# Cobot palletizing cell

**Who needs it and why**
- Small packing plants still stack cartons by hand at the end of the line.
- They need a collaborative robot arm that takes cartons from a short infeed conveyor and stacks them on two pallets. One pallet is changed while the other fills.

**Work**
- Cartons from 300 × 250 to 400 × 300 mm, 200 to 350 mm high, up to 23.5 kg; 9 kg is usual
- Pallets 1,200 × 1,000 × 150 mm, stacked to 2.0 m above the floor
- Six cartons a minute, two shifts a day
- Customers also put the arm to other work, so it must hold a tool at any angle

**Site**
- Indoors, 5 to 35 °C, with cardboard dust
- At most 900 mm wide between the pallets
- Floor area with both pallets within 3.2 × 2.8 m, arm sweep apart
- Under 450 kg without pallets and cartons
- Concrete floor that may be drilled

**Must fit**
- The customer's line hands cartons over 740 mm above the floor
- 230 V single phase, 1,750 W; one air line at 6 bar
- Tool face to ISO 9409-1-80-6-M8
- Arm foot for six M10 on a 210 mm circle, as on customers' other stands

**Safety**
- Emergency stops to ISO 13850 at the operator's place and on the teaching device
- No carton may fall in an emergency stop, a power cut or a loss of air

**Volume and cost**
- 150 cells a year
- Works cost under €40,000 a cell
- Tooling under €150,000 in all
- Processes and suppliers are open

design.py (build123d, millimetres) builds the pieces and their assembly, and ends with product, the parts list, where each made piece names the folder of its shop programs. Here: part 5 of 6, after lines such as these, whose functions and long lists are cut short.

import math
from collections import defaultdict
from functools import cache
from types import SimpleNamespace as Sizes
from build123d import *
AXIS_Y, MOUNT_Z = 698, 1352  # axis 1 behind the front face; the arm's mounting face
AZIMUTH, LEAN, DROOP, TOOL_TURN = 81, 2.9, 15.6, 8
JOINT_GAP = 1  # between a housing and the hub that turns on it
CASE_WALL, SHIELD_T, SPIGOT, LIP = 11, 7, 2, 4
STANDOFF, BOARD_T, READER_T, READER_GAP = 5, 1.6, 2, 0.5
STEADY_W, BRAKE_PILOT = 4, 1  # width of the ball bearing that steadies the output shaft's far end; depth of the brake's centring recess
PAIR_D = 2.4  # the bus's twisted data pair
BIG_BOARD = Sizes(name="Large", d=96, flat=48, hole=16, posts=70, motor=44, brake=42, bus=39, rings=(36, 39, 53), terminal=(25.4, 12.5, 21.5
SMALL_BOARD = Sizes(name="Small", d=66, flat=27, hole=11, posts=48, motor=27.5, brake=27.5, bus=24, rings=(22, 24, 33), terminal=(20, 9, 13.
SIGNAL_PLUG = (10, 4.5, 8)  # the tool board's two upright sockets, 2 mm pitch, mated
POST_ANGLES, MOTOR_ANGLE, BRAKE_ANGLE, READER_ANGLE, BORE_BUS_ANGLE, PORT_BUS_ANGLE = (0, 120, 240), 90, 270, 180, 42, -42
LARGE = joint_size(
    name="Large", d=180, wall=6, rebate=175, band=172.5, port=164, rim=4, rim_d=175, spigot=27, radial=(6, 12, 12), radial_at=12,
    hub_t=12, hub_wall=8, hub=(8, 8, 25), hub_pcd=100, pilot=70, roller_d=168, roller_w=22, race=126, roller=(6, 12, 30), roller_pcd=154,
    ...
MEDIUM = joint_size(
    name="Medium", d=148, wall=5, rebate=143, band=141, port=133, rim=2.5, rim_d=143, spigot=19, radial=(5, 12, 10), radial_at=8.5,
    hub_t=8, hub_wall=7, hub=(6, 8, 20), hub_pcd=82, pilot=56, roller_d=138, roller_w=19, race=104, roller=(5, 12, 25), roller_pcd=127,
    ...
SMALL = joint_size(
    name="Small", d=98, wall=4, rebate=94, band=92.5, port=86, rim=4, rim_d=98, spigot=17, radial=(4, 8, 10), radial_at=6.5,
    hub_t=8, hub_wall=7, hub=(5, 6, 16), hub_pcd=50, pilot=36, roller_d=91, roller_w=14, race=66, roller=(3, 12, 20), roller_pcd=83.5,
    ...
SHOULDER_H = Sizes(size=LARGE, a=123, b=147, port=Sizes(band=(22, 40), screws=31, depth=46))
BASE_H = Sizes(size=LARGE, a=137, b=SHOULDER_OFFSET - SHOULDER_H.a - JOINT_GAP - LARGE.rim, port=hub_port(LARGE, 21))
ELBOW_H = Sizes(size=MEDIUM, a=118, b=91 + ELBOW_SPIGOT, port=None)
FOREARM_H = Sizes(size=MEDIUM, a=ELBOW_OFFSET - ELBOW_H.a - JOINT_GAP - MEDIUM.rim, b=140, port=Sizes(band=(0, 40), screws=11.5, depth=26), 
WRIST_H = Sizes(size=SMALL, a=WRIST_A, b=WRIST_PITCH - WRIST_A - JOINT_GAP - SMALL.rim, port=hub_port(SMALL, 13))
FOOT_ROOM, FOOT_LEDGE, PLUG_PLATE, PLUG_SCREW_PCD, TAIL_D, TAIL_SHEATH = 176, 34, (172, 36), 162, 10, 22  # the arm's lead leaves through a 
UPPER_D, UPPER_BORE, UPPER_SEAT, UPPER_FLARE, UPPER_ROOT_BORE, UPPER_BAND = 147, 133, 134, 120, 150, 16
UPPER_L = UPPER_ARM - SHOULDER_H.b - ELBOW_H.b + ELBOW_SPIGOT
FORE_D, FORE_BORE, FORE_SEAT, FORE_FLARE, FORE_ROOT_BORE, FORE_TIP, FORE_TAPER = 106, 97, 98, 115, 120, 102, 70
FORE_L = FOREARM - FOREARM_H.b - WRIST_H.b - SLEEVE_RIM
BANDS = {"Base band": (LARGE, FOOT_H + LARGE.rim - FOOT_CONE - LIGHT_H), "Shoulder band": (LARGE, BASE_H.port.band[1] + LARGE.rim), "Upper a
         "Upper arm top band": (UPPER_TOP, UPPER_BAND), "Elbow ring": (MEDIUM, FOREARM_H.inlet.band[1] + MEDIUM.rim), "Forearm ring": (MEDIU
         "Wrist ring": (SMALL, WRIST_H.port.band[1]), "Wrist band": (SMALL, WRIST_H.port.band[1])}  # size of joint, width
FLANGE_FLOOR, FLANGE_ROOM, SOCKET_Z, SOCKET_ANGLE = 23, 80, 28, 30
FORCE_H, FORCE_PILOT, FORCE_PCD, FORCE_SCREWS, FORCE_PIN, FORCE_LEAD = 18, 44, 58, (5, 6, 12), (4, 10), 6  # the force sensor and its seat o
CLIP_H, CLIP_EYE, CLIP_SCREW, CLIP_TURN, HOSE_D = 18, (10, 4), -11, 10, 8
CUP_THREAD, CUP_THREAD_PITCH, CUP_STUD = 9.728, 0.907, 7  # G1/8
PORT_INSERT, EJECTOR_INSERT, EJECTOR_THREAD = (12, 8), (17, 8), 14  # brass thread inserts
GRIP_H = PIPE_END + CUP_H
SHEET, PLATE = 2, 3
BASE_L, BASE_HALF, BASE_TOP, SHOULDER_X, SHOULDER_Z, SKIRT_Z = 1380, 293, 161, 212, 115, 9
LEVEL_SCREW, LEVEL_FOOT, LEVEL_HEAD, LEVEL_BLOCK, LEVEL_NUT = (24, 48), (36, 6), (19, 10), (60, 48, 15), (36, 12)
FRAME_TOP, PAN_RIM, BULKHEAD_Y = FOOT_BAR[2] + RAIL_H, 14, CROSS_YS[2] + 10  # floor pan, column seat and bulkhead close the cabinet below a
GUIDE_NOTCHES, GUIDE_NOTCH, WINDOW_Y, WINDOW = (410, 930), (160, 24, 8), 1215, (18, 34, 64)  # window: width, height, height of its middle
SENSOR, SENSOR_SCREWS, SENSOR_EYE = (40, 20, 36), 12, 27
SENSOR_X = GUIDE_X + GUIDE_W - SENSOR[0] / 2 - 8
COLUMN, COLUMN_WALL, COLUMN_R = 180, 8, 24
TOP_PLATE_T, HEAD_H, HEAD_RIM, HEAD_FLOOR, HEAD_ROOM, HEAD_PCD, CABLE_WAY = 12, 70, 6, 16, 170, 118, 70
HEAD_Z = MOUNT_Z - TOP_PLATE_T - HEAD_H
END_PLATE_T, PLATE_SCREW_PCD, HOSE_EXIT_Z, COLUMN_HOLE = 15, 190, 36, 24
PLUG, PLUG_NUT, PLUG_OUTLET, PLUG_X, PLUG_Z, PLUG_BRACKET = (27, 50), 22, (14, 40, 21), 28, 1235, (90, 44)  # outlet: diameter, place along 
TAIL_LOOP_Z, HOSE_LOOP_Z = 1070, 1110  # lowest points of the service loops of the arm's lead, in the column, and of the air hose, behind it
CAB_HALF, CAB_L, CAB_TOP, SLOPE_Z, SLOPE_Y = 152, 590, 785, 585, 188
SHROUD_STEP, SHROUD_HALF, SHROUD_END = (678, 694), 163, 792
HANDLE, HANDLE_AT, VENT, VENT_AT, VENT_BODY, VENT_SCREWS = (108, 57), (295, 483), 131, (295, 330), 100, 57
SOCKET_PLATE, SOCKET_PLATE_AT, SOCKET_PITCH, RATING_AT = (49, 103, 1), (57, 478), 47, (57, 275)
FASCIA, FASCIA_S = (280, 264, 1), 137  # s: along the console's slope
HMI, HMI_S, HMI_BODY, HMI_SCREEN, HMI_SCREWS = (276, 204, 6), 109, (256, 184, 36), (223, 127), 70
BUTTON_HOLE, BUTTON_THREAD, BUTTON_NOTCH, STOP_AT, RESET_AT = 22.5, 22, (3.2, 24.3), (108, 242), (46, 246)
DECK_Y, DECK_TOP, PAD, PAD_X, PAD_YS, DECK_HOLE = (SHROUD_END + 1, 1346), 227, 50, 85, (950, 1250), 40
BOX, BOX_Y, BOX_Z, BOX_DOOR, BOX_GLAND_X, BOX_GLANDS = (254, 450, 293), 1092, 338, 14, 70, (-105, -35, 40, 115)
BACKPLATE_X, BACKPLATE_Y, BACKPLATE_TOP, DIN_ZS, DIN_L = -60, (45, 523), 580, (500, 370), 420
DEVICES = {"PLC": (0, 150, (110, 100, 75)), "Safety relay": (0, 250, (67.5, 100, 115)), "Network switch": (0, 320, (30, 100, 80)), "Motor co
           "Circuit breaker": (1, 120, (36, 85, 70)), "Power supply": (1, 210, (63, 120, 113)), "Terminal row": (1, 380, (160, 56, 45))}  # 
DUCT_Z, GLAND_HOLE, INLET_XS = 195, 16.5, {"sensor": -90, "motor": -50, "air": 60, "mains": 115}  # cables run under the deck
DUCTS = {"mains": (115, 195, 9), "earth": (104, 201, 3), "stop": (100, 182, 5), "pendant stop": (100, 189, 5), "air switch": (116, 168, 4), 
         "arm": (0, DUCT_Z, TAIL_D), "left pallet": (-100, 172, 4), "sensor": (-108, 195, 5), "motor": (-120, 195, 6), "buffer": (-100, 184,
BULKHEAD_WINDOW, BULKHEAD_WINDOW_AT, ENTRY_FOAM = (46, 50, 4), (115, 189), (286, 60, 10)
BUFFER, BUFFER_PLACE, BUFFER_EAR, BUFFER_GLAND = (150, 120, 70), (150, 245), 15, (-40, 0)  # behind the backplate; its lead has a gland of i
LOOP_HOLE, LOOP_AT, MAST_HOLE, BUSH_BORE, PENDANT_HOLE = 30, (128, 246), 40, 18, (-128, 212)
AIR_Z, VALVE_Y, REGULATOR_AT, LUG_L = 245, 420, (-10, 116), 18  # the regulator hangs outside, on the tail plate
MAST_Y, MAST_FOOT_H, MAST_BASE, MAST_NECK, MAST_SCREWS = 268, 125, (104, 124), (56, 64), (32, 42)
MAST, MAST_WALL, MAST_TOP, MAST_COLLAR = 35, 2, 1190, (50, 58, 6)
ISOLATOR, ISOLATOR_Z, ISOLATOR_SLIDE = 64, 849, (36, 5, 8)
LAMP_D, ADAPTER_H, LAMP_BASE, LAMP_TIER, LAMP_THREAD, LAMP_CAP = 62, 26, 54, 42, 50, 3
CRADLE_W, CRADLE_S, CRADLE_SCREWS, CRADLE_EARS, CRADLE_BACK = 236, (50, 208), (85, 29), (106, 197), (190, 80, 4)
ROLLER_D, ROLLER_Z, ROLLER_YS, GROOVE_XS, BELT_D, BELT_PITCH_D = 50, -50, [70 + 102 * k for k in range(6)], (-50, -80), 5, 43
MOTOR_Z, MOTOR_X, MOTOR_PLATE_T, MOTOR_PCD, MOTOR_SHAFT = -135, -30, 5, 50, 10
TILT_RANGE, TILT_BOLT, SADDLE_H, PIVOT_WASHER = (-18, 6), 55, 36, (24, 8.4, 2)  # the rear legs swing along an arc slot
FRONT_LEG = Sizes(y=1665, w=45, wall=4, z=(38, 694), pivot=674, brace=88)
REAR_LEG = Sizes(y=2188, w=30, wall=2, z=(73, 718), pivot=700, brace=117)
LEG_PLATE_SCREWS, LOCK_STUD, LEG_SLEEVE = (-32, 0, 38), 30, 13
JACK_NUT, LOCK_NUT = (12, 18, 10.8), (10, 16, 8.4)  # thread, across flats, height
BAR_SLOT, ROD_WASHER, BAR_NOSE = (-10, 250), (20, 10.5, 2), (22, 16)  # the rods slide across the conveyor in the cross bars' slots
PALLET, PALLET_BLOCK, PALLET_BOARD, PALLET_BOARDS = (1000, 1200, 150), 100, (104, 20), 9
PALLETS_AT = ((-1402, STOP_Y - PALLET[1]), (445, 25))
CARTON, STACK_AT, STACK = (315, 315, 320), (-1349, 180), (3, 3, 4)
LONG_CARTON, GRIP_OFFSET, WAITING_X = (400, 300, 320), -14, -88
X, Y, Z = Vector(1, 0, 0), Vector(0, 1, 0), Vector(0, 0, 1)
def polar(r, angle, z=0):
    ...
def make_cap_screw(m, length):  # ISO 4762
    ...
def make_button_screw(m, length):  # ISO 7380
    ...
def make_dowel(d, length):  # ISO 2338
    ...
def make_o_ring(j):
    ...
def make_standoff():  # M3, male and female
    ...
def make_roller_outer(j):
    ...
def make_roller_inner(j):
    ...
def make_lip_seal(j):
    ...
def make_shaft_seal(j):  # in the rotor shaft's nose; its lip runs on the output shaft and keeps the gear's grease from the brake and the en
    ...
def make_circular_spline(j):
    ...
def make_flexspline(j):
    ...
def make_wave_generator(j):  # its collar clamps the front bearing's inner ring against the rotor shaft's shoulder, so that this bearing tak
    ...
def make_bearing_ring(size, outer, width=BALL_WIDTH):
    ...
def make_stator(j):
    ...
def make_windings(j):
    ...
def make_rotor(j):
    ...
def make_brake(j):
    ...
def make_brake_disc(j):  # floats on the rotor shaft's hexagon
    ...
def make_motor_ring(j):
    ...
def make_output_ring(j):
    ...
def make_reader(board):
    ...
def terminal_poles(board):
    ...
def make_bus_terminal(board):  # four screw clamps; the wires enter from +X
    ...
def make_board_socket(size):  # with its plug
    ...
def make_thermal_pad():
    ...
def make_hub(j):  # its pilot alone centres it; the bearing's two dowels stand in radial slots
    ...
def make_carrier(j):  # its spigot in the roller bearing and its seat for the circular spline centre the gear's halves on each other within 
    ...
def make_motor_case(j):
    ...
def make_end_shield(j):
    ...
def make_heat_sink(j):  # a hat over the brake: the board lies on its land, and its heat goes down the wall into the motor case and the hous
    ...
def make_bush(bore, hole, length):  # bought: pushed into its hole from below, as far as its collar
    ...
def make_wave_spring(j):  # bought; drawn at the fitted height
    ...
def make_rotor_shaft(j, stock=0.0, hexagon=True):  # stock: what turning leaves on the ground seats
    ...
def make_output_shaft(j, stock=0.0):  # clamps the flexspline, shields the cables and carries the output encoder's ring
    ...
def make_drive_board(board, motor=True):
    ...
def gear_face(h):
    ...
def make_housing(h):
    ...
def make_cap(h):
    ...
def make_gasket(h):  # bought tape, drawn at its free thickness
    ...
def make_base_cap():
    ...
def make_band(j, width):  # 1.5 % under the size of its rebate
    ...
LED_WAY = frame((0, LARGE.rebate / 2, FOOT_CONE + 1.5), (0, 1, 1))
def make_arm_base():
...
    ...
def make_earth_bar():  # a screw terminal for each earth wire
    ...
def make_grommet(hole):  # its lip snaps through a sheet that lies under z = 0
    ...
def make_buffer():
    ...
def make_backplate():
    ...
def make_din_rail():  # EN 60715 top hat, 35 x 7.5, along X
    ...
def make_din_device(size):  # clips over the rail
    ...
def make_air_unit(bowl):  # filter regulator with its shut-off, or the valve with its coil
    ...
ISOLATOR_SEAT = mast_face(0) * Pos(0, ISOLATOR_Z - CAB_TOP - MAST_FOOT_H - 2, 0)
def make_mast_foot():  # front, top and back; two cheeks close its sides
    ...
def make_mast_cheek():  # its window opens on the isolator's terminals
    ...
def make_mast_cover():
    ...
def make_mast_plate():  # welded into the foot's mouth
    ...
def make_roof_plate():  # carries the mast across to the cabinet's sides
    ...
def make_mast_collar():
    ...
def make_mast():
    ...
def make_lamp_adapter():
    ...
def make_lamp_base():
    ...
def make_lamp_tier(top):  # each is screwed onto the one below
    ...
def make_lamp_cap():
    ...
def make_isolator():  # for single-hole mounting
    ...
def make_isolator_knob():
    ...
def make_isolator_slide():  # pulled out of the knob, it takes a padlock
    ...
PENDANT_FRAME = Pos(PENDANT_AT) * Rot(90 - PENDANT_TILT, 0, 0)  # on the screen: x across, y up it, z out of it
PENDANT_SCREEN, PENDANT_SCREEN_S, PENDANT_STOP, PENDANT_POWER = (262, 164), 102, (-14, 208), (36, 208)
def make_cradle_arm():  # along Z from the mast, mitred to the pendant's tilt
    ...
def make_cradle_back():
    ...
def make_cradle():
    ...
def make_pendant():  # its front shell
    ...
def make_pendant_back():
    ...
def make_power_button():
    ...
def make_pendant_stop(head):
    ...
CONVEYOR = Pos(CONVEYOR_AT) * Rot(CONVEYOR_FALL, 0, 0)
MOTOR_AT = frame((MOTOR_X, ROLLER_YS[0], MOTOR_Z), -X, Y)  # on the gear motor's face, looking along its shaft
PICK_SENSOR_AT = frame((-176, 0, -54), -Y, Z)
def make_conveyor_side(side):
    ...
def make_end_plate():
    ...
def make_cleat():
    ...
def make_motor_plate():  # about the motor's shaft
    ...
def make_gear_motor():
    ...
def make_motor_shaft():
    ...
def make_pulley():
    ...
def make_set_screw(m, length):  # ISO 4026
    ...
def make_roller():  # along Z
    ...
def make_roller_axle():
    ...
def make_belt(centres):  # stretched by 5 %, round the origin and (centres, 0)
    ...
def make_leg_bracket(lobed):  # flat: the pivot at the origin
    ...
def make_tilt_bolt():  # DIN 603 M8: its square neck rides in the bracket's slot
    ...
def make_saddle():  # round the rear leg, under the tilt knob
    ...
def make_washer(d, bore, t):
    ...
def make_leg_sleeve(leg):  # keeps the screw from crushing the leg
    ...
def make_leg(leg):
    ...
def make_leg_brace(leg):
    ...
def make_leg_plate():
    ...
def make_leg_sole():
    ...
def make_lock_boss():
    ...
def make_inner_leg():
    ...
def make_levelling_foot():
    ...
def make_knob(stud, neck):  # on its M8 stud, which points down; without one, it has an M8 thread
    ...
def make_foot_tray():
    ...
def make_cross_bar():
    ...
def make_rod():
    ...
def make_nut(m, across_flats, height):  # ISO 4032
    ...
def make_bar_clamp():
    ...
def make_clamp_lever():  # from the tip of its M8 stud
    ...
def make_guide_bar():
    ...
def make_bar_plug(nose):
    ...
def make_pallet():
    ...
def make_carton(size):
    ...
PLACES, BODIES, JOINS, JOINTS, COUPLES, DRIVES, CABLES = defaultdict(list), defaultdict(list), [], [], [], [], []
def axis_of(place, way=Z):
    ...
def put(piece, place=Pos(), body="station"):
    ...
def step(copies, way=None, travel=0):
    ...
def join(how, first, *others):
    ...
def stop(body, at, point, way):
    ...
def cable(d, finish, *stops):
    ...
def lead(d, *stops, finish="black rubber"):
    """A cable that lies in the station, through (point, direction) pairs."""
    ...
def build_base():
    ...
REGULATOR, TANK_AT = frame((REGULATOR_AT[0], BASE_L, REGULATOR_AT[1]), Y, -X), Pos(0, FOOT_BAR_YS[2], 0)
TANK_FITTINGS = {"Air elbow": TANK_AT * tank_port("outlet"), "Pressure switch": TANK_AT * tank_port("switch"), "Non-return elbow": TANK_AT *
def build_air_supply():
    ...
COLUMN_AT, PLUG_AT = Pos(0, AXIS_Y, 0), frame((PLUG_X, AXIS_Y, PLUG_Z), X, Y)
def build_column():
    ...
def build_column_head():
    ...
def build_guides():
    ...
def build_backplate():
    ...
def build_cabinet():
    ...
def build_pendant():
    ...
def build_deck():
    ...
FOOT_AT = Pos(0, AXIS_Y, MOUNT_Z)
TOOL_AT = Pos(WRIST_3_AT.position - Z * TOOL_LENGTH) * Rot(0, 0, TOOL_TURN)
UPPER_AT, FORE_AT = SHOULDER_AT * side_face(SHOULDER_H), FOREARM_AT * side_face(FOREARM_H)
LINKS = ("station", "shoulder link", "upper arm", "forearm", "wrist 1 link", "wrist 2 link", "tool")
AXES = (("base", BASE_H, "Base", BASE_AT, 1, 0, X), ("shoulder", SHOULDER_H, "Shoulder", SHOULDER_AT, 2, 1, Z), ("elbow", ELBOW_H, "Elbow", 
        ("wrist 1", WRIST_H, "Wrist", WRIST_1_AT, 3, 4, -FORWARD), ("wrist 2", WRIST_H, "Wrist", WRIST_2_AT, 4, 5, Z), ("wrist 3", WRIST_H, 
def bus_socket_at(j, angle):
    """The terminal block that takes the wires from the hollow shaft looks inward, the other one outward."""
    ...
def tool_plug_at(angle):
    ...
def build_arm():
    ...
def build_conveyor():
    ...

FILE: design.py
def build_load():
    pallets = [put("Pallet", Pos(*at, 0)) for at in PALLETS_AT]
    steps, under = [step(pallets, -Y, 1300)], {}
    for layer in range(STACK[2]):
        spots = [(i, k) for i in range(STACK[0]) for k in range(STACK[1]) if (i + 1, k + 1, layer + 1) != STACK]  # the near corner is filled last
        for i, k in spots:
            place = Pos(STACK_AT[0] + (i + 0.5) * (CARTON[0] + 0.6), STACK_AT[1] + (k + 0.5) * (CARTON[1] + 0.6), PALLET[2] + layer * CARTON[2])
            under[i, k] = join("rests", put("Carton", place), under.get((i, k), pallets[0]))
        steps.append(step([under[s] for s in spots], Z, 40))
    waiting = put("Carton", CONVEYOR * Pos(WAITING_X, CARTON[1] / 2 + 10, ROLLER_Z + ROLLER_D / 2))
    carried = put("Long carton", TOOL_AT * Pos(GRIP_OFFSET, 0, -GRIP_H - LONG_CARTON[2]), "tool")
    return steps + [step(waiting, Z, 60), step(carried, -Z, 40)]


def build_cell():
    order = build_base() + build_air_supply() + build_column() + build_backplate()
    order += build_cabinet() + build_deck() + build_guides() + build_column_head() + build_pendant()
    arm, hose = build_arm()
    order += arm + build_conveyor() + build_load()
    lay_supply()
    lay_signals()
    lay_arm_cables()
    lay_air(*hose)
    return order


# ---------------------------------------------------------------- cables and air
def lay_joint_leads(j, g, body):
    """The motor's wires go straight up their notch into the board; the brake's go round its edge into the socket on its top."""
    b, bend = j.board, 4
    face, plug = b.brake + b.plug[1] / 2, j.z_board + BOARD_T + b.plug[2] / 2
    for k in (-1, 0, 1):
        in_bush = polar(j.lead_r, MOTOR_ANGLE) + polar(0.6 * j.phase, MOTOR_ANGLE - 120 * k)
        cable(j.phase, "orange rubber", *[stop(body, g, in_bush + Z * z, Z) for z in (j.z_rear - 1, j.z_brake - 2)], *[stop(body, g, polar(b.motor, MOTOR_ANGLE, z) + X * k * b.pitch, Z) for z in (j.z_board - 2, j.z_board)])
    for side in (-1.25, 1.25):
        cable(1.2, "red rubber", stop(body, g, polar(j.lead_r, BRAKE_ANGLE, j.z_brake + 5) + X * side, polar(0.5, BRAKE_ANGLE, 1)),
              stop(body, g, polar(face + bend, BRAKE_ANGLE, plug - bend) + X * side, Z), stop(body, g, polar(face, BRAKE_ANGLE, plug) + X * side, polar(-1, BRAKE_ANGLE)))


def bus(core, *stops):
    """The two power wires with the data pair between them. A stop is a body, a frame, a point, a direction and the way across to the plus wire."""
    for k, d, finish in ((-1, core, "black rubber"), (0, PAIR_D, "grey rubber"), (1, core, "red rubber")):
        cable(d, finish, *[stop(body, at, Vector(point) + across * k, way) for body, at, point, way, across in stops])


def turned_back(run):
    return [(body, at, point, -way, across) for body, at, point, way, across in run[::-1]]


def bore_run(number):
    """The bus through a joint's hollow shaft: from its hub, up the bore and over to the board's terminal block."""
    _, h, _, at, carried_by, drives, _ = AXES[number]
    j, g, case = h.size, at * gear_face(h), LINKS[carried_by]
    close, apart = polar((j.core + PAIR_D) / 2 + 0.1, BORE_BUS_ANGLE + 90), polar(terminal_poles(j.board)[-1], BORE_BUS_ANGLE + 90)
    entry, bend, out = j.z_board + BOARD_T + j.board.entry, 3.3 * j.core, polar(1, BORE_BUS_ANGLE)
    return [(LINKS[drives], g, (0, 0, -j.hub_t - 8), Z, close), (case, g, (0, 0, entry - bend), Z, close), (case, g, out * bend + Z * entry, out, close + (apart - close) * 0.2),
            (case, g, out * (j.board.bus - j.board.terminal[1] / 2) + Z * entry, out, apart)]


def terminal_mouth(board):
    """The middle of a terminal block's row of wire holes, the way out of them, and the way across to the last one."""
    return Vector(board.terminal[1] / 2, 0, board.entry), X, Y * terminal_poles(board)[-1]


def port_run(number):
    """The bus from a board's other terminal block toward the housing's side leg."""
    _, h, _, at, carried_by, _, _ = AXES[number]
    return [(LINKS[carried_by], at * gear_face(h) * bus_socket_at(h.size, PORT_BUS_ANGLE), *terminal_mouth(h.size.board))]


def terminal(device, number, side):
    """A terminal of a rail device, counted from the front, in its upper (1) or lower (-1) row."""
    rail, y, (w, h, depth) = DEVICES[device]
    return Vector(BACKPLATE_X + 0.7 * depth, y + (number + 0.5) * w / round(w / 22) - w / 2, DIN_ZS[rail] + side * 0.4 * h)


def wire(d, start, end, *between, finish="black rubber"):
    """From one terminal to another, in front of the rails."""
    lead(d, (start, X), *between, (end, -X), finish=finish)


def from_gland(number):
    return (BOX_GLAND_X, BOX_Y + BOX_GLANDS[number], BOX_Z - 24), -Z

def through_deck(x, y):
    return [((x, BOX_Y + y, DECK_TOP + 10), -Z), ((x, BOX_Y + y - 45, DUCT_Z), -Y)]


def beside_column(x, z=DUCT_Z):
    return [((x, SHROUD_END + 20, z), -Y), ((x, CAB_L - 20, z), -Y)]


def through_bulkhead(use):
    x, z, _ = DUCTS[use]
    return [((x, y, z), -Y) for y in (BULKHEAD_Y + ENTRY_FOAM[2] + 5, BULKHEAD_Y - 10)]


def duct(use):
    """Forward through the bulkhead's foam and past the column."""
    return through_bulkhead(use) + beside_column(*DUCTS[use][:2])


def from_rear(use):
    return [((INLET_XS[use], DECK_Y[1] + 30, DUCT_Z), -Y), ((INLET_XS[use], DECK_Y[1] - 30, DUCT_Z), -Y)]


def lay_supply():
    row, switch = lambda n, side: terminal("Terminal row", n, side), Pos(0, MAST_Y, CAB_TOP) * ISOLATOR_SEAT
    poles = [(switch * Pos(x, -14, -36)).position for x in (-7, 7)]
    mains = INLET_XS["mains"]
    lead(9, ((mains, BASE_L + 110, 5), -Y), *from_rear("mains"), *duct("mains"), ((95, 500, 420), Z), *[((poles[1].X, poles[1].Y + 6, CAB_TOP + dz), Z) for dz in (-20, 2)], (poles[1], Z))
    lead(9, (poles[0], -Z), *[((poles[0].X, poles[0].Y + 6, CAB_TOP + dz), -Z) for dz in (2, -60)], ((95, 150, 520), -Z), (terminal("Circuit breaker", 0, 1), -X))
    wire(8, terminal("Circuit breaker", 0, -1), row(0, -1), ((70, 215, 290), Y))
    wire(6, row(1, -1), terminal("Power supply", 2, -1))
    wire(5, terminal("Power supply", 2, 1), row(0, 1), finish="red rubber")
    green, way = "#7fb52a rubber", lambda number, side: ((EARTH_AT * earth_way(number, side)).position, -Y * side)
    barrel = lambda at: ((at * Pos(LUG_L, 0, 4.5)).position, axis_of(at, X))
    lead(3, ((mains - 4, DECK_Y[1] - 10, DUCT_Z), -Y), *duct("earth"), ((20, 550, 215), -X), way(7, 1), finish=green)  # the mains cord's earth
    lead(3, (row(6, -1), X), ((0, 470, 330), (-0.3, 0.3, -1)), way(0, -1), finish=green)
    for at, end, *between in ((FRAME_EARTH, way(8, 1), ((-10, 545, 200), -X)), (SIDE_EARTH, way(3, 1), ((70, 545, 274), -X)), (SHROUD_EARTH, way(2, 1), ((120, 730, 285), -Y), ((112, 590, 286), -Y), ((20, 552, 286), -X)),
                              (PANEL_EARTHS[1], way(1, -1), ((70, 465, 268), -X), ((0, 472, 298), -X)), (PANEL_EARTHS[-1], way(5, 1), ((-105, 500, 255), Y), ((-80, BACKPLATE_Y[1] + 24, 250), X)),
                              (DECK_EARTH, way(6, 1), *beside_column(-100, 208), ((-80, BACKPLATE_Y[1] + 24, 234), X))):
        lead(3, barrel(at), *between, end, finish=green)  # each part that comes off has its own earth lead
    lead(9, from_gland(3), ((LOOP_AT[0] - 8, 1215, 296), (1, 0.5, -0.2)), ((LOOP_AT[0] + 10, 1262, 280), (0, 0, -1)), ((LOOP_AT[0] + 6, 1180, 260), (0, -1, -0.1)), *beside_column(LOOP_AT[0] - 6, LOOP_AT[1]), ((60, 470, 330), (-0.3, -1, 0.3)), (row(5, -1), -X), finish="#484848 rubber")
    for k, (device, side) in enumerate((("PLC", -1), ("Safety relay", -1), ("Network switch", -1))):
        wire(4, row(k + 1, 1), terminal(device, 0, side), finish="red rubber")
    wire(4, terminal("Safety relay", 1, -1), terminal("Motor controller", 0, -1), finish="red rubber")
    wire(4, terminal("PLC", 4, 1), terminal("Motor controller", 0, 1), ((85, 290, 550), Y))
    buffer = (BUFFER_AT * Pos(BUFFER[0] / 2, 30, BUFFER[2] / 2)).position
    lead(DUCTS["buffer"][2], ((BUFFER_GLAND[0], BOX_Y + BUFFER_GLAND[1], BOX_Z - 24), -Z), *through_deck(-11, 0), *duct("buffer"), (buffer, -Y), finish="orange rubber")
    fan = CAB_HALF + SHEET - 40
    lead(4, (row(2, -1), X), ((fan, VENT_AT[0] + 46, VENT_AT[1] + 20), X))
    lead(4, (row(6, 1), X), ((-40, BACKPLATE_Y[1] + 20, 390), -X), ((-88, 450, 370), -Y), ((-fan, VENT_AT[0] + 46, VENT_AT[1] + 20), -X))


def lay_signals():
    out, net, plc = axis_of(CONSOLE), terminal("Network switch", 0, 1), lambda n, side: terminal("PLC", n, side)
    behind = lambda x, s, depth: ((CONSOLE * Pos(x, s, -depth)).position, -out)
    lead(5, behind(90, HMI_S - 55, HMI_BODY[2] - FASCIA[2]), ((110, 230, 560), Y), (net, -X), finish="#2f6f9a rubber")
    lead(4, behind(60, HMI_S - 55, HMI_BODY[2] - FASCIA[2]), ((110, 300, 430), Y), (terminal("Terminal row", 4, 1), -X))
    wire(5, net, plc(3, 1), finish="#2f6f9a rubber")
    for k in (-1, 1):
        lead(5, ((CAB_HALF - SHEET - 22, SOCKET_PLATE_AT[0], SOCKET_PLATE_AT[1] + k * SOCKET_PITCH / 2), -X), ((92 + 6 * k, 200, 510), Y), (net, -X), finish="#2f6f9a rubber")
    for k, spot in enumerate((RESET_AT, STOP_AT)):
        lead(4, behind(*spot, SHEET + 40), (terminal("Safety relay", k, 1), -X), finish="yellow rubber")
    lead(5, from_gland(1), ((BOX_GLAND_X, 1110, 281), Y), ((BOX_GLAND_X, 1225, 284), Y), ((50, 1205, 250), -Y), *through_deck(9, 3), *duct("stop"), ((100, 330, 420), Z), (terminal("Safety relay", 2, -1), -X))
    lead(5, from_gland(1), ((BOX_GLAND_X - 6, 1110, 277), Y), ((BOX_GLAND_X - 6, 1215, 280), Y), ((40, 1195, 250), -Y), *through_deck(9, -5), *duct("pendant stop"), ((108, 350, 500), Z), (terminal("Safety relay", 2, 1), -X),
         finish="yellow rubber")  # the pendant's stop, from the control box's stop output
    lead(4, ((TANK_FITTINGS["Pressure switch"] * Pos(17, -12, 18)).position, (17, -12, 0)), ((70, 1080, 172), -Y), *duct("air switch"), ((96, 260, 500), (0, -0.5, 1)), (plc(1, 1), -X))
    lead(5, from_gland(2), *through_deck(1, 10), *duct("network"), ((88, 400, 480), Z), (net, -X), finish="#2f6f9a rubber")
    lead(5, ((0, MAST_Y, MAST_TOP + ADAPTER_H - 20), -Z), ((0, MAST_Y, CAB_TOP + MAST_FOOT_H), -Z), ((0, MAST_Y + 14, ISOLATOR_Z - 10), -Z), ((0, MAST_Y + 10, CAB_TOP - 30), -Z), (plc(2, 1), -X))
    lead(4, ((BACKPLATE_X + 44, VALVE_Y, AIR_Z - 35), X), ((80, 260, 420), Z), (plc(4, -1), -X))
    for k, side in enumerate((-1, 1)):  # pallet sensors: under the guide, the skirt and the rail
        lead(4, ((side * (SENSOR_X - SENSOR[0] / 2), WINDOW_Y, WINDOW[2]), -X * side), ((side * 310, WINDOW_Y + 30, 4), -X * side), ((side * 140, WINDOW_Y + 30, 4), -X * side), ((side * 100, WINDOW_Y - 40, 172), -Y),
             *duct("right pallet" if side > 0 else "left pallet"), *[((0, CAB_L - 45, 180), X)] * (side < 0), ((70 + 6 * k, 380, 300), (0, -1, 0.6)), (plc(k + 1, -1), -X))
    eye, motor = CONVEYOR * PICK_SENSOR_AT * Pos(-SENSOR[0] / 2, 0, -SENSOR[2] / 2), CONVEYOR * MOTOR_AT * Pos(0, 0, -218)
    lead(5, (eye.position, -Z), ((-280, 1560, 560), -Z), ((-120, 1460, 260), (0.3, -0.5, -1)), *from_rear("sensor"), *duct("sensor"), ((-30, CAB_L - 45, 260), (1, 0, 1)), ((60, 520, 420), (0.2, -1, 0.6)), (plc(3, -1), -X))
    lead(6, (motor.position, X), ((92, 1635, 612), Y), ((-60, 1660, 625), -X), ((-255, 1620, 540), -Z), ((-90, 1460, 260), (0.3, -0.5, -1)), *from_rear("motor"), *duct("motor"), ((-40, CAB_L - 42, 280), (1, 0, 1)), ((50, 530, 430), (0.3, -0.7, 0.7)), (terminal("Motor controller", 1, -1), -X))
    x, y = PENDANT_HOLE
    lead(7, ((PENDANT_FRAME * Pos(-10, CRADLE_S[0], -34)).position, -axis_of(PENDANT_FRAME, Y)), ((-50, 160, 880), (-0.5, 0.35, -1)), ((x, y, CAB_TOP + 24), -Z), ((x, y, CAB_TOP - 30), -Z), ((-100, 400, 450), (0, 0.6, -1)),
         ((0, CAB_L - 30, LOOP_AT[1]), X), *[(p, Y) for p, _ in beside_column(LOOP_AT[0] + 6, LOOP_AT[1] - 4)[::-1]], ((140, 1110, DECK_TOP + 5), Y), ((110, 1320, DECK_TOP + 6), (-1, 0.2, 0)),
         ((20, 1290, 270), (0, -1, 0.3)), ((BOX_GLAND_X - 50, BOX_Y + BOX_GLANDS[3] + 60, BOX_Z), Z), finish="#484848 rubber")


def lay_arm_cables():
    grey, nut, back = "grey rubber", FOOT_LEDGE + TAIL_SHEATH, PLUG_X - PLATE - PLUG_NUT
    outlet, bend = (PLUG_AT * Pos(0, -PLUG_OUTLET[2], PLUG_OUTLET[1])).position, 3.5 * TAIL_D
    lead(TAIL_D, from_gland(0), ((BOX_GLAND_X - 35, BOX_Y - 90, 280), (-1, 0.5, 0)), ((0, BOX_Y - 35, 278), (-0.3, 1, 0)), ((0, BOX_Y, DECK_TOP + 5), -Z), ((0, BOX_Y - 45, DUCT_Z), -Y),
         *through_bulkhead("arm"), ((0, AXIS_Y + 70, DUCT_Z), -Y), ((-10, AXIS_Y, 280), Z), ((back - bend, AXIS_Y, PLUG_Z - bend), Z), ((back, AXIS_Y, PLUG_Z), X), finish=grey)
    lead(TAIL_D, ((0, AXIS_Y, MOUNT_Z + nut), -Z), ((0, AXIS_Y, MOUNT_Z), -Z), *[((outlet.X - 2 * bend, AXIS_Y - 23, z), -Z) for z in (HEAD_Z + HEAD_FLOOR, PLUG_Z - bend, TAIL_LOOP_Z + bend)],
         ((outlet.X - bend, AXIS_Y - 12, TAIL_LOOP_Z), (3, 1, 0)), ((outlet.X, AXIS_Y, TAIL_LOOP_Z + bend), Z), (outlet, Z), finish=grey)  # its loop lets the plug come 120 out of the hatch
    lead(2.5, ((0, AXIS_Y + 3, MOUNT_Z + nut), (0, 1, 1)), ((0, AXIS_Y + 30, MOUNT_Z + nut), (0, 1, -0.6)), *[((FOOT_AT * LED_WAY * Pos(0, 0, z)).position, (0, 1, 1)) for z in (-26, -1)])
    tube = lambda link, at, *zs: [(LINKS[link], at, (0, 0, z), Z, Y * 4) for z in zs]
    bus(LARGE.core, ("station", Pos(FOOT_AT.position) * Rot(0, 0, AZIMUTH), (0, 0, nut), Z, polar(4, BORE_BUS_ANGLE + 90)), *bore_run(0))
    bus(LARGE.core, *port_run(0), *bore_run(1))
    bus(LARGE.core, *port_run(1), *tube(2, UPPER_AT, 60, UPPER_L - 60), *turned_back(port_run(2)))
    bus(SMALL.core, *turned_back(bore_run(2)), *tube(3, FORE_AT, -30, FORE_L - 20), *turned_back(port_run(3)))
    bus(SMALL.core, *turned_back(bore_run(3)), *turned_back(port_run(4)))
    bus(SMALL.core, *turned_back(bore_run(4)), *turned_back(port_run(5)))
    socket_top, rim = (0, 0, SIGNAL_PLUG[2]), FLANGE_ROOM / 2
    bus(SMALL.core, *turned_back(bore_run(5)), *turned_back([("tool", tool_plug_at(BORE_BUS_ANGLE), *terminal_mouth(SMALL_BOARD))]))
    cable(2.5, grey, stop("tool", tool_plug_at(PORT_BUS_ANGLE), socket_top, Z), stop("tool", TOOL_AT, polar(rim - 10, SOCKET_ANGLE + 3, SOCKET_Z + 17), polar(1, SOCKET_ANGLE - 50)),
          stop("tool", TOOL_AT, polar(rim - 4, SOCKET_ANGLE - 6, SOCKET_Z + 8), -Z), stop("tool", TOOL_AT, polar(rim, SOCKET_ANGLE, SOCKET_Z), polar(1, SOCKET_ANGLE + 30, -0.8)))
    cable(2.5, grey, *[stop("tool", TOOL_AT * FORCE_LEAD_AT, (0, 0, z), Z) for z in (FORCE_H, FLANGE_FLOOR + 12)], stop("tool", tool_plug_at(MOTOR_ANGLE), (-8, 14, SIGNAL_PLUG[2] + 10), (0.6, -1, 0)),
          stop("tool", tool_plug_at(MOTOR_ANGLE), socket_top, -Z))
    cable(3.5, "black rubber", stop("tool", TOOL_AT, polar(SMALL.d / 2 + 14, SOCKET_ANGLE, SOCKET_Z), polar(1, SOCKET_ANGLE, 0.4)), stop("tool", TOOL_AT, polar(92, 345, 46), polar(1, 250, -0.3)),
          stop("tool", TOOL_AT * SWITCH_AT, (17, -12, 18), (-17, 12, 0)))


def lay_air(upper, fore):
    blue, x, on = "#1f4fb5 plastic", BACKPLATE_X + 26, lambda link, *s: stop(LINKS[link], Pos(), *s)
    port, tube_end = lambda side: (REGULATOR * Pos(side * 34, 0, 26)).position, lambda piece: (TANK_FITTINGS[piece] * Pos(22, 0, 18)).position
    lead(HOSE_D, ((-130, BASE_L + 150, 4), -Y), ((-110, BASE_L + 50, 70), (0.2, -0.5, 1)), (port(1), X), finish=blue)
    lead(HOSE_D, (port(-1), X), ((INLET_XS["air"], BASE_L + 40, 155), Z), *from_rear("air"), (tube_end("Non-return elbow"), -Y), finish=blue)
    lead(HOSE_D, (tube_end("Air elbow"), X), ((130, 1000, 200), -Y), *duct("air"), ((40, VALVE_Y - 80, 225), (-1, -0.3, 0.2)), ((x, VALVE_Y - 34, AIR_Z), Y), finish=blue)
    cable(HOSE_D, blue, on(0, (x, VALVE_Y + 34, AIR_Z), Y), on(0, (-8, AXIS_Y - 135, DUCT_Z + 6), (0.2, 1, -0.2)), on(0, (0, AXIS_Y - 75, DUCT_Z), Y), on(0, (25, AXIS_Y - 15, 290), Z), on(0, (-14, AXIS_Y + 17, HEAD_Z - 120), Z), on(0, (-14, AXIS_Y + 17, HEAD_Z + 4), Z),
          on(0, (0, AXIS_Y + 75, HEAD_Z + HOSE_EXIT_Z), Y), on(0, (0, AXIS_Y + 112, HEAD_Z + HOSE_EXIT_Z), Y),
          on(0, (-40, AXIS_Y + 170, HEAD_Z - 20), (-0.4, 0.1, -1)), on(0, (-65, AXIS_Y + 165, HOSE_LOOP_Z + 55), -Z), on(0, (-20, AXIS_Y + 150, HOSE_LOOP_Z), (1, -0.3, 0)), on(0, (24, AXIS_Y + 136, HOSE_LOOP_Z + 55), Z),
          on(0, (26, AXIS_Y + 138, HEAD_Z + 10), (0.05, 0.05, 1)), on(0, (52, 855, 1366), (0.4, 0.3, 0.8)), on(2, (152, 890, 1520), (0.4, 0.1, 0.9)),
          *upper, on(2, (130, 935, 2514), (0, -0.05, 1)), on(2, (98, 916, 2561), (-0.75, -0.65, -0.1)), on(3, (-136, 770, 2524), (-0.97, -0.05, -0.2)),
          *fore, on(3, (-849, 930, 2343), (-0.85, 0.45, -0.27)), on(5, (-988, 1060, 2278), (-0.4, 0.5, -0.75)), on(6, (-950, 1090, 2170), (0.5, 0, -0.85)), stop("tool", TOOL_AT * INLET_AT, (22, 0, 18), -X))


def copies(piece, shape):
    return [place * shape for place in PLACES[piece]]


if __name__ == "__main__":
    ORDER = build_cell()
    assembly = Compound(children=[
        *copies("Foot bar", make_foot_bar()),  # Foot bar
        *copies("Base rail", make_rail()),  # Base rail
        *copies("Cross member", make_cross_member()),  # Cross member
        *copies("Column seat", make_column_seat()),  # Column seat
        *copies("Guide post", make_guide_post()),  # Guide post
        *copies("Shoulder cover", make_shoulder_cover()),  # Shoulder cover
        *copies("Tail plate", make_tail_plate()),  # Tail plate
        *copies("Clinch nut M5", make_clinch_nut(5)),  # Clinch nut M5
        *copies("Earth stud", make_earth_stud()),  # Earth stud
        *copies("Lock washer", make_lock_washer()),  # Lock washer
        *copies("Earth lug", make_earth_lug()),  # Earth lug
        *copies("Earth nut", make_nut(5, 8, 4.7)),  # Earth nut
        *copies("Outrigger", make_outrigger()),  # Outrigger
        *copies("Levelling block", make_level_block()),  # Levelling block
        *copies("Levelling screw", make_level_screw()),  # Levelling screw
        *copies("Levelling nut", make_nut(LEVEL_SCREW[0], *LEVEL_NUT)),  # Levelling nut
        *copies("Bulkhead", make_bulkhead()),  # Bulkhead
        *copies("Cable entry foam", make_entry_foam()),  # Cable entry foam
        *copies("Tail cover", make_tail_cover()),  # Tail cover
        *copies("Floor pan", make_floor_pan()),  # Floor pan
        *copies("Drive buffer", make_buffer()),  # Drive buffer
        *copies("Air reservoir", make_tank()),  # Air reservoir
        *copies("Pressure switch", make_vacuum_switch()),  # Pressure switch
        *copies("Non-return elbow", make_air_elbow()),  # Non-return elbow
        *copies("Column foot", make_column_foot()),  # Column foot
        *copies("Column", make_column()),  # Column
        *copies("Gusset", make_gusset()),  # Gusset
        *copies("Column end plate", make_column_end()),  # Column end plate
        *copies("Plug bracket", make_plug_bracket()),  # Plug bracket
        *copies("Cable bush", make_bush(BUSH_BORE, COLUMN_HOLE, COLUMN_WALL)),  # Cable bush
        *copies("Backplate", make_backplate()),  # Backplate
        *copies("DIN rail", make_din_rail()),  # DIN rail
        *copies("PLC", make_din_device(DEVICES["PLC"][2])),  # PLC
        *copies("Safety relay", make_din_device(DEVICES["Safety relay"][2])),  # Safety relay
        *copies("Network switch", make_din_device(DEVICES["Network switch"][2])),  # Network switch
        *copies("Motor controller", make_din_device(DEVICES["Motor controller"][2])),  # Motor controller
        *copies("Circuit breaker", make_din_device(DEVICES["Circuit breaker"][2])),  # Circuit breaker
        *copies("Power supply", make_din_device(DEVICES["Power supply"][2])),  # Power supply
        *copies("Terminal row", make_din_device(DEVICES["Terminal row"][2])),  # Terminal row
        *copies("Filter regulator", make_air_unit(55)),  # Filter regulator
        *copies("Air valve", make_air_unit(30)),  # Air valve
        *copies("Earth bar", make_earth_bar()),  # Earth bar
        *copies("Cabinet front", make_cabinet_front()),  # Cabinet front
        *copies("Left cabinet side", make_cabinet_side(sockets=False)),  # Left cabinet side
        *copies("Right cabinet side", make_cabinet_side(sockets=True)),  # Right cabinet side
        *copies("Roof plate", make_roof_plate()),  # Roof plate
        *copies("Clinch nut M6", make_clinch_nut(6)),  # Clinch nut M6
        *copies("Large grommet", make_grommet(MAST_HOLE)),  # Large grommet
        *copies("Joining strip", make_joining_strip()),  # Joining strip
        *copies("Touch panel", make_touch_panel()),  # Touch panel
        *copies("Touch screen", make_screen(HMI_SCREEN)),  # Touch screen
        *copies("Fascia", make_fascia()),  # Fascia
        *copies("Panel bracket", make_panel_bracket()),  # Panel bracket
        *copies("Stop button", make_panel_fitting((60, 0), (60, 2), (34, 3), (33, 9, 1), (29, 9), (29, 16, 1), (0, 16))),  # Stop button
        *copies("Stop button head", make_stop_head()),  # Stop button head
        *copies("Stop button contacts", make_contact_block(40)),  # Stop button contacts
        *copies("Reset button", make_reset_button()),  # Reset button
        *copies("Reset button contacts", make_contact_block(40)),  # Reset button contacts
        *copies("Socket plate", make_socket_plate()),  # Socket plate
        *copies("Service socket", make_panel_fitting((34, 0), (34, 16, 2), (0, 16))),  # Service socket
        *copies("Socket nut", make_contact_block(22)),  # Socket nut
        *copies("Rating plate", make_rating_plate()),  # Rating plate
        *copies("Cable gland", make_gland()),  # Cable gland
        *copies("Gland nut", make_gland_nut()),  # Gland nut
        *copies("Mast foot", make_mast_foot()),  # Mast foot
        *copies("Mast plate", make_mast_plate()),  # Mast plate
        *copies("Mast collar", make_mast_collar()),  # Mast collar
        *copies("Mast", make_mast()),  # Mast
        *copies("Lamp adapter", make_lamp_adapter()),  # Lamp adapter
        *copies("Cradle arm", make_cradle_arm()),  # Cradle arm
        *copies("Cradle back", make_cradle_back()),  # Cradle back
        *copies("Mast cheek", make_mast_cheek()),  # Mast cheek
        *copies("Mast cover", make_mast_cover()),  # Mast cover
        *copies("Lamp base", make_lamp_base()),  # Lamp base
        *copies("Clear lamp tier", make_lamp_tier(top=False)),  # Clear lamp tier
        *copies("Green lamp tier", make_lamp_tier(top=True)),  # Green lamp tier
        *copies("Lamp cap", make_lamp_cap()),  # Lamp cap
        *copies("Isolator", make_isolator()),  # Isolator
        *copies("Isolator knob", make_isolator_knob()),  # Isolator knob
        *copies("Isolator lock slide", make_isolator_slide()),  # Isolator lock slide
        *copies("Isolator contacts", make_contact_block(40)),  # Isolator contacts
        *copies("Pendant cradle", make_cradle()),  # Pendant cradle
        *copies("Column shroud", make_shroud()),  # Column shroud
        *copies("Shroud lid", make_shroud_lid()),  # Shroud lid
        *copies("Small grommet", make_grommet(LOOP_HOLE)),  # Small grommet
        *copies("Side panel", make_side_panel()),  # Side panel
        *copies("Panel handle", make_handle()),  # Panel handle
        *copies("Filter fan", make_vent()),  # Filter fan
        *copies("Rear deck", make_deck()),  # Rear deck
        *copies("Deck end", make_deck_end()),  # Deck end
        *copies("Deck pad", make_deck_pad()),  # Deck pad
        *copies("Control box", make_control_box()),  # Control box
        *copies("Air bulkhead", make_gland()),  # Air bulkhead
        *copies("Left guide", make_guide(-1)),  # Left guide
        *copies("Guide cap", make_guide_cap()),  # Guide cap
        *copies("Pallet stop", make_pallet_stop()),  # Pallet stop
        *copies("Stop cap", make_stop_cap()),  # Stop cap
        *copies("Stop brace", make_stop_brace()),  # Stop brace
        *copies("Guide rib", make_guide_rib()),  # Guide rib
        *copies("Photo sensor", make_sensor()),  # Photo sensor
        *copies("Right guide", make_guide(1)),  # Right guide
        *copies("Column collar", make_column_collar()),  # Column collar
        *copies("Top plate", make_top_plate()),  # Top plate
        *copies("Dowel pin 3x8", make_dowel(3, 8)),  # Dowel pin 3x8
        *copies("Dowel pin 4x10", make_dowel(4, 10)),  # Dowel pin 4x10
        *copies("Dowel pin 5x10", make_dowel(5, 10)),  # Dowel pin 5x10
        *copies("Dowel pin 6x16", make_dowel(6, 16)),  # Dowel pin 6x16
        *copies("Dowel pin 8x20", make_dowel(8, 20)),  # Dowel pin 8x20
        *copies("Column head", make_column_head()),  # Column head
        *copies("Hose bush", make_bush(HOSE_D, HOSE_D + 4, 18)),  # Hose bush
        *copies("Column hatch", make_hatch()),  # Column hatch
        *copies("Teach pendant", make_pendant()),  # Teach pendant
        *copies("Pendant back", make_pendant_back()),  # Pendant back
        *copies("Pendant power button", make_power_button()),  # Pendant power button
        *copies("Pendant screen", make_screen(PENDANT_SCREEN)),  # Pendant screen
        *copies("Pendant stop collar", make_pendant_stop(head=False)),  # Pendant stop collar
        *copies("Pendant stop head", make_pendant_stop(head=True)),  # Pendant stop head
        *copies("Arm base", make_arm_base()),  # Arm base
        *copies("Connector plate", make_connector_plate()),  # Connector plate
        *copies("Base connector", make_base_connector()),  # Base connector
        *copies("Base connector nut", make_contact_block(PLUG_NUT)),  # Base connector nut
        *copies("Light ring", make_light_ring()),  # Light ring
        *copies("LED strip", make_led_strip()),  # LED strip
        *copies("Large rotor shaft", make_rotor_shaft(LARGE)),  # Large rotor shaft
        *copies("Large rotor", make_rotor(LARGE)),  # Large rotor
        *copies("Bearing 50x65 inner ring", make_bearing_ring((50, 65), outer=False)),  # Bearing 50x65 inner ring
        *copies("Bearing 50x65 outer ring", make_bearing_ring((50, 65), outer=True)),  # Bearing 50x65 outer ring
        *copies("Bearing 40x52 inner ring", make_bearing_ring((40, 52), outer=False)),  # Bearing 40x52 inner ring
        *copies("Bearing 40x52 outer ring", make_bearing_ring((40, 52), outer=True)),  # Bearing 40x52 outer ring
        *copies("Large motor case", make_motor_case(LARGE)),  # Large motor case
        *copies("Large stator", make_stator(LARGE)),  # Large stator
        *copies("Large end shield", make_end_shield(LARGE)),  # Large end shield
        *copies("Large wave generator", make_wave_generator(LARGE)),  # Large wave generator
        *copies("Large lead bush", make_bush(LARGE.lead_bore, LARGE.lead_bore + 2, SHIELD_T + SPIGOT)),  # Large lead bush
        *copies("Large wave spring", make_wave_spring(LARGE)),  # Large wave spring
        *copies("Large windings", make_windings(LARGE)),  # Large windings
        *copies("Large circular spline", make_circular_spline(LARGE)),  # Large circular spline
        *copies("Large gear carrier", make_carrier(LARGE)),  # Large gear carrier
        *copies("Large roller bearing outer ring", make_roller_outer(LARGE)),  # Large roller bearing outer ring
        *copies("Large lip seal", make_lip_seal(LARGE)),  # Large lip seal
        *copies("Large shaft seal", make_shaft_seal(LARGE)),  # Large shaft seal
        *copies("Bearing 20x27 inner ring", make_bearing_ring(LARGE.steady, outer=False, width=STEADY_W)),  # Bearing 20x27 inner ring
        *copies("Bearing 20x27 outer ring", make_bearing_ring(LARGE.steady, outer=True, width=STEADY_W)),  # Bearing 20x27 outer ring
        *copies("Large flexspline", make_flexspline(LARGE)),  # Large flexspline
        *copies("Large output shaft", make_output_shaft(LARGE)),  # Large output shaft
        *copies("Large roller bearing inner ring", make_roller_inner(LARGE)),  # Large roller bearing inner ring
        *copies("Large brake disc", make_brake_disc(LARGE)),  # Large brake disc

        *copies("Large motor encoder ring", make_motor_ring(LARGE)),  # Large motor encoder ring
        *copies("Large output encoder ring", make_output_ring(LARGE)),  # Large output encoder ring
        *copies("Large brake", make_brake(LARGE)),  # Large brake
        *copies("Large heat sink", make_heat_sink(LARGE)),  # Large heat sink
        *copies("Thermal pad", make_thermal_pad()),  # Thermal pad
        *copies("Standoff", make_standoff()),  # Standoff
        *copies("Large drive board", make_drive_board(BIG_BOARD)),  # Large drive board
        *copies("Large encoder reader", make_reader(BIG_BOARD)),  # Large encoder reader
        *copies("Large brake socket", make_board_socket(BIG_BOARD.plug)),  # Large brake socket
        *copies("Large bus terminal", make_bus_terminal(BIG_BOARD)),  # Large bus terminal
        *copies("Large hub", make_hub(LARGE)),  # Large hub
        *copies("Base housing", make_housing(BASE_H)),  # Base housing
        *copies("Large hub bush", make_bush(LARGE.tube_bore, LARGE.hub_bore, LARGE.hub_t + JOINT_GAP + SPIGOT)),  # Large hub bush
        *copies("Large O-ring", make_o_ring(LARGE)),  # Large O-ring
        *copies("Base cap", make_base_cap()),  # Base cap
        *copies("Base gasket", make_gasket(BASE_H)),  # Base gasket
        *copies("Shoulder housing", make_housing(SHOULDER_H)),  # Shoulder housing
        *copies("Shoulder cap", make_cap(SHOULDER_H)),  # Shoulder cap
        *copies("Shoulder gasket", make_gasket(SHOULDER_H)),  # Shoulder gasket
        *copies("Medium rotor shaft", make_rotor_shaft(MEDIUM)),  # Medium rotor shaft
        *copies("Medium rotor", make_rotor(MEDIUM)),  # Medium rotor
        *copies("Bearing 30x42 inner ring", make_bearing_ring((30, 42), outer=False)),  # Bearing 30x42 inner ring
        *copies("Bearing 30x42 outer ring", make_bearing_ring((30, 42), outer=True)),  # Bearing 30x42 outer ring
        *copies("Medium motor case", make_motor_case(MEDIUM)),  # Medium motor case
        *copies("Medium stator", make_stator(MEDIUM)),  # Medium stator
        *copies("Medium end shield", make_end_shield(MEDIUM)),  # Medium end shield
        *copies("Medium wave generator", make_wave_generator(MEDIUM)),  # Medium wave generator
        *copies("Medium lead bush", make_bush(MEDIUM.lead_bore, MEDIUM.lead_bore + 2, SHIELD_T + SPIGOT)),  # Medium lead bush
        *copies("Medium wave spring", make_wave_spring(MEDIUM)),  # Medium wave spring
        *copies("Medium windings", make_windings(MEDIUM)),  # Medium windings
        *copies("Medium circular spline", make_circular_spline(MEDIUM)),  # Medium circular spline
        *copies("Medium gear carrier", make_carrier(MEDIUM)),  # Medium gear carrier
        *copies("Medium roller bearing outer ring", make_roller_outer(MEDIUM)),  # Medium roller bearing outer ring
        *copies("Medium lip seal", make_lip_seal(MEDIUM)),  # Medium lip seal
        *copies("Medium shaft seal", make_shaft_seal(MEDIUM)),  # Medium shaft seal
        *copies("Bearing 17x23 inner ring", make_bearing_ring(MEDIUM.steady, outer=False, width=STEADY_W)),  # Bearing 17x23 inner ring
        *copies("Bearing 17x23 outer ring", make_bearing_ring(MEDIUM.steady, outer=True, width=STEADY_W)),  # Bearing 17x23 outer ring
        *copies("Medium flexspline", make_flexspline(MEDIUM)),  # Medium flexspline
        *copies("Medium output shaft", make_output_shaft(MEDIUM)),  # Medium output shaft
        *copies("Medium roller bearing inner ring", make_roller_inner(MEDIUM)),  # Medium roller bearing inner ring
        *copies("Medium brake disc", make_brake_disc(MEDIUM)),  # Medium brake disc
        *copies("Medium motor encoder ring", make_motor_ring(MEDIUM)),  # Medium motor encoder ring
        *copies("Medium output encoder ring", make_output_ring(MEDIUM)),  # Medium output encoder ring
        *copies("Medium brake", make_brake(MEDIUM)),  # Medium brake
        *copies("Medium heat sink", make_heat_sink(MEDIUM)),  # Medium heat sink
        *copies("Medium hub", make_hub(MEDIUM)),  # Medium hub
        *copies("Elbow housing", make_housing(ELBOW_H)),  # Elbow housing
        *copies("Medium hub bush", make_bush(MEDIUM.tube_bore, MEDIUM.hub_bore, MEDIUM.hub_t + JOINT_GAP + SPIGOT)),  # Medium hub bush
        *copies("Medium O-ring", make_o_ring(MEDIUM)),  # Medium O-ring
        *copies("Elbow cap", make_cap(ELBOW_H)),  # Elbow cap
        *copies("Elbow gasket", make_gasket(ELBOW_H)),  # Elbow gasket
        *copies("Small rotor shaft", make_rotor_shaft(SMALL)),  # Small rotor shaft
        *copies("Small rotor", make_rotor(SMALL)),  # Small rotor
        *copies("Bearing 25x37 inner ring", make_bearing_ring((25, 37), outer=False)),  # Bearing 25x37 inner ring
        *copies("Bearing 25x37 outer ring", make_bearing_ring((25, 37), outer=True)),  # Bearing 25x37 outer ring
        *copies("Small motor case", make_motor_case(SMALL)),  # Small motor case
        *copies("Small stator", make_stator(SMALL)),  # Small stator
        *copies("Small end shield", make_end_shield(SMALL)),  # Small end shield
        *copies("Small wave generator", make_wave_generator(SMALL)),  # Small wave generator
        *copies("Small lead bush", make_bush(SMALL.lead_bore, SMALL.lead_bore + 2, SHIELD_T + SPIGOT)),  # Small lead bush
        *copies("Small wave spring", make_wave_spring(SMALL)),  # Small wave spring
        *copies("Small windings", make_windings(SMALL)),  # Small windings
        *copies("Small circular spline", make_circular_spline(SMALL)),  # Small circular spline
        *copies("Small gear carrier", make_carrier(SMALL)),  # Small gear carrier
        *copies("Small roller bearing outer ring", make_roller_outer(SMALL)),  # Small roller bearing outer ring
        *copies("Small lip seal", make_lip_seal(SMALL)),  # Small lip seal
        *copies("Small shaft seal", make_shaft_seal(SMALL)),  # Small shaft seal
        *copies("Bearing 12x18 inner ring", make_bearing_ring(SMALL.steady, outer=False, width=STEADY_W)),  # Bearing 12x18 inner ring
        *copies("Bearing 12x18 outer ring", make_bearing_ring(SMALL.steady, outer=True, width=STEADY_W)),  # Bearing 12x18 outer ring
        *copies("Small flexspline", make_flexspline(SMALL)),  # Small flexspline
        *copies("Small output shaft", make_output_shaft(SMALL)),  # Small output shaft
        *copies("Small roller bearing inner ring", make_roller_inner(SMALL)),  # Small roller bearing inner ring
        *copies("Small brake disc", make_brake_disc(SMALL)),  # Small brake disc
        *copies("Small motor encoder ring", make_motor_ring(SMALL)),  # Small motor encoder ring
        *copies("Small output encoder ring", make_output_ring(SMALL)),  # Small output encoder ring
        *copies("Small brake", make_brake(SMALL)),  # Small brake
        *copies("Small drive board", make_drive_board(SMALL_BOARD)),  # Small drive board
        *copies("Small encoder reader", make_reader(SMALL_BOARD)),  # Small encoder reader
        *copies("Small brake socket", make_board_socket(SMALL_BOARD.plug)),  # Small brake socket
        *copies("Small bus terminal", make_bus_terminal(SMALL_BOARD)),  # Small bus terminal
        *copies("Small hub", make_hub(SMALL)),  # Small hub
        *copies("Wrist housing", make_housing(WRIST_H)),  # Wrist housing
        *copies("Small hub bush", make_bush(SMALL.tube_bore, SMALL.hub_bore, SMALL.hub_t + JOINT_GAP + SPIGOT)),  # Small hub bush
        *copies("Small O-ring", make_o_ring(SMALL)),  # Small O-ring
        *copies("Wrist cap", make_cap(WRIST_H)),  # Wrist cap
        *copies("Wrist gasket", make_gasket(WRIST_H)),  # Wrist gasket
        *copies("Base band", make_band(*BANDS["Base band"])),  # Base band
        *copies("Shoulder band", make_band(*BANDS["Shoulder band"])),  # Shoulder band
        *copies("Upper arm tube", make_upper_tube()),  # Upper arm tube
        *copies("Upper arm root band", make_band(*BANDS["Upper arm root band"])),  # Upper arm root band
        *copies("Upper arm strap", make_strap(UPPER_D)),  # Upper arm strap
        *copies("Insert M5", make_insert(5, 6, 8)),  # Insert M5
        *copies("Insert M4", make_insert(4, 5, 6)),  # Insert M4
        *copies("Hose clip", make_hose_clip()),  # Hose clip
        *copies("Upper arm top band", make_band(*BANDS["Upper arm top band"])),  # Upper arm top band
        *copies("Forearm elbow", make_housing(FOREARM_H)),  # Forearm elbow
        *copies("Elbow ring", make_band(*BANDS["Elbow ring"])),  # Elbow ring
        *copies("Forearm cap", make_cap(FOREARM_H)),  # Forearm cap
        *copies("Forearm gasket", make_gasket(FOREARM_H)),  # Forearm gasket
        *copies("Forearm tube", make_forearm_tube()),  # Forearm tube
        *copies("Wrist sleeve", make_wrist_sleeve()),  # Wrist sleeve
        *copies("Forearm ring", make_band(*BANDS["Forearm ring"])),  # Forearm ring
        *copies("Forearm band", make_band(*BANDS["Forearm band"])),  # Forearm band
        *copies("Forearm strap", make_strap(FORE_D)),  # Forearm strap
        *copies("Wrist ring", make_band(*BANDS["Wrist ring"])),  # Wrist ring
        *copies("Wrist band", make_band(*BANDS["Wrist band"])),  # Wrist band
        *copies("Tool flange", make_tool_flange()),  # Tool flange
        *copies("Force sensor", make_force_sensor()),  # Force sensor
        *copies("Tool socket", make_tool_socket()),  # Tool socket
        *copies("Tool board", make_drive_board(SMALL_BOARD, motor=False)),  # Tool board
        *copies("Signal socket", make_board_socket(SIGNAL_PLUG)),  # Signal socket
        *copies("Gripper manifold", make_manifold()),  # Gripper manifold
        *copies("Suction cup", make_cup(valve=False)),  # Suction cup
        *copies("End cup", make_cup(valve=True)),  # End cup
        *copies("Ejector O-ring", make_ejector_seal()),  # Ejector O-ring
        *copies("Ejector", make_ejector()),  # Ejector
        *copies("Port insert", make_insert(CUP_THREAD, *PORT_INSERT)),  # Port insert
        *copies("Ejector insert", make_insert(EJECTOR_THREAD, *EJECTOR_INSERT)),  # Ejector insert
        *copies("Neck sleeve", make_neck_sleeve()),  # Neck sleeve
        *copies("Vacuum switch", make_vacuum_switch()),  # Vacuum switch
        *copies("Air elbow", make_air_elbow()),  # Air elbow
        *copies("Left conveyor side", make_conveyor_side(-1)),  # Left conveyor side
        *copies("Right conveyor side", make_conveyor_side(1)),  # Right conveyor side
        *copies("Cross bar", make_cross_bar()),  # Cross bar
        *copies("Cleat", make_cleat()),  # Cleat
        *copies("Front bracket", make_leg_bracket(lobed=False)),  # Front bracket
        *copies("Rear bracket", make_leg_bracket(lobed=True)),  # Rear bracket
        *copies("End plate", make_end_plate()),  # End plate
        *copies("Gear motor", make_gear_motor()),  # Gear motor
        *copies("Gear motor shaft", make_motor_shaft()),  # Gear motor shaft
        *copies("Drive pulley", make_pulley()),  # Drive pulley
        *copies("Motor plate", make_motor_plate()),  # Motor plate
        *copies("Set screw", make_set_screw(5, 8)),  # Set screw
        *copies("Roller", make_roller()),  # Roller
        *copies("Roller axle", make_roller_axle()),  # Roller axle
        *copies("Drive belt", make_belt(ROLLER_Z - MOTOR_Z)),  # Drive belt
        *copies("Link belt", make_belt(ROLLER_YS[1] - ROLLER_YS[0])),  # Link belt
        *copies("Front brace", make_leg_brace(FRONT_LEG)),  # Front brace
        *copies("Front leg", make_leg(FRONT_LEG)),  # Front leg
        *copies("Front leg sleeve", make_leg_sleeve(FRONT_LEG)),  # Front leg sleeve
        *copies("Foot tray", make_foot_tray()),  # Foot tray
        *copies("Leg sole", make_leg_sole()),  # Leg sole
        *copies("Jack nut", make_nut(*JACK_NUT)),  # Jack nut
        *copies("Jack screw", make_jack_screw()),  # Jack screw
        *copies("Leg plate", make_leg_plate()),  # Leg plate
        *copies("Levelling foot", make_levelling_foot()),  # Levelling foot
        *copies("Lock nut", make_nut(*LOCK_NUT)),  # Lock nut
        *copies("Rear brace", make_leg_brace(REAR_LEG)),  # Rear brace
        *copies("Rear leg", make_leg(REAR_LEG)),  # Rear leg
        *copies("Rear leg sleeve", make_leg_sleeve(REAR_LEG)),  # Rear leg sleeve
        *copies("Lock boss", make_lock_boss()),  # Lock boss
        *copies("Inner leg", make_inner_leg()),  # Inner leg
        *copies("Lock knob", make_knob(LOCK_STUD, 14)),  # Lock knob
        *copies("Tilt knob", make_knob(0, 14)),  # Tilt knob
        *copies("Tilt bolt", make_tilt_bolt()),  # Tilt bolt
        *copies("Tilt saddle", make_saddle()),  # Tilt saddle
        *copies("Pivot washer", make_washer(*PIVOT_WASHER)),  # Pivot washer
        *copies("Rod washer", make_washer(*ROD_WASHER)),  # Rod washer
        *copies("Clamp rod", make_rod()),  # Clamp rod
        *copies("Bar clamp", make_bar_clamp()),  # Bar clamp
        *copies("Guide bar", make_guide_bar()),  # Guide bar
        *copies("Bar plug", make_bar_plug(nose=False)),  # Bar plug
        *copies("Bar buffer", make_bar_plug(nose=True)),  # Bar buffer
        *copies("Clamp lever", make_clamp_lever()),  # Clamp lever
        *copies("Pallet", make_pallet()),  # Pallet
        *copies("Carton", make_carton(CARTON)),  # Carton
        *copies("Long carton", make_carton(LONG_CARTON)),  # Long carton
        *copies("Button screw M3x6", make_button_screw(3, 6)),  # Button screw M3x6
        *copies("Button screw M4x6", make_button_screw(4, 6)),  # Button screw M4x6
        *copies("Button screw M4x8", make_button_screw(4, 8)),  # Button screw M4x8
        *copies("Button screw M4x10", make_button_screw(4, 10)),  # Button screw M4x10
        *copies("Button screw M4x12", make_button_screw(4, 12)),  # Button screw M4x12
        *copies("Button screw M5x6", make_button_screw(5, 6)),  # Button screw M5x6
        *copies("Button screw M5x8", make_button_screw(5, 8)),  # Button screw M5x8
        *copies("Button screw M5x10", make_button_screw(5, 10)),  # Button screw M5x10
        *copies("Button screw M5x16", make_button_screw(5, 16)),  # Button screw M5x16
        *copies("Button screw M8x16", make_button_screw(8, 16)),  # Button screw M8x16
        *copies("Cap screw M3x5", make_cap_screw(3, 5)),  # Cap screw M3x5
        *copies("Cap screw M3x6", make_cap_screw(3, 6)),  # Cap screw M3x6
        *copies("Cap screw M3x8", make_cap_screw(3, 8)),  # Cap screw M3x8
        *copies("Cap screw M3x12", make_cap_screw(3, 12)),  # Cap screw M3x12
        *copies("Cap screw M3x20", make_cap_screw(3, 20)),  # Cap screw M3x20
        *copies("Cap screw M4x10", make_cap_screw(4, 10)),  # Cap screw M4x10
        *copies("Cap screw M4x14", make_cap_screw(4, 14)),  # Cap screw M4x14
        *copies("Cap screw M4x16", make_cap_screw(4, 16)),  # Cap screw M4x16
        *copies("Cap screw M4x20", make_cap_screw(4, 20)),  # Cap screw M4x20
        *copies("Cap screw M5x8", make_cap_screw(5, 8)),  # Cap screw M5x8
        *copies("Cap screw M5x12", make_cap_screw(5, 12)),  # Cap screw M5x12
        *copies("Cap screw M5x14", make_cap_screw(5, 14)),  # Cap screw M5x14
        *copies("Cap screw M5x16", make_cap_screw(5, 16)),  # Cap screw M5x16
        *copies("Cap screw M5x25", make_cap_screw(5, 25)),  # Cap screw M5x25
        *copies("Cap screw M5x30", make_cap_screw(5, 30)),  # Cap screw M5x30
        *copies("Cap screw M6x8", make_cap_screw(6, 8)),  # Cap screw M6x8
        *copies("Cap screw M6x10", make_cap_screw(6, 10)),  # Cap screw M6x10
        *copies("Cap screw M6x16", make_cap_screw(6, 16)),  # Cap screw M6x16
        *copies("Cap screw M6x20", make_cap_screw(6, 20)),  # Cap screw M6x20
        *copies("Cap screw M6x30", make_cap_screw(6, 30)),  # Cap screw M6x30
        *copies("Cap screw M6x35", make_cap_screw(6, 35)),  # Cap screw M6x35
        *copies("Cap screw M8x16", make_cap_screw(8, 16)),  # Cap screw M8x16
        *copies("Cap screw M8x20", make_cap_screw(8, 20)),  # Cap screw M8x20
        *copies("Cap screw M8x25", make_cap_screw(8, 25)),  # Cap screw M8x25
        *copies("Cap screw M8x40", make_cap_screw(8, 40)),  # Cap screw M8x40
        *copies("Cap screw M8x55", make_cap_screw(8, 55)),  # Cap screw M8x55
        *copies("Cap screw M10x25", make_cap_screw(10, 25)),  # Cap screw M10x25
        *copies("Cap screw M10x30", make_cap_screw(10, 30)),  # Cap screw M10x30
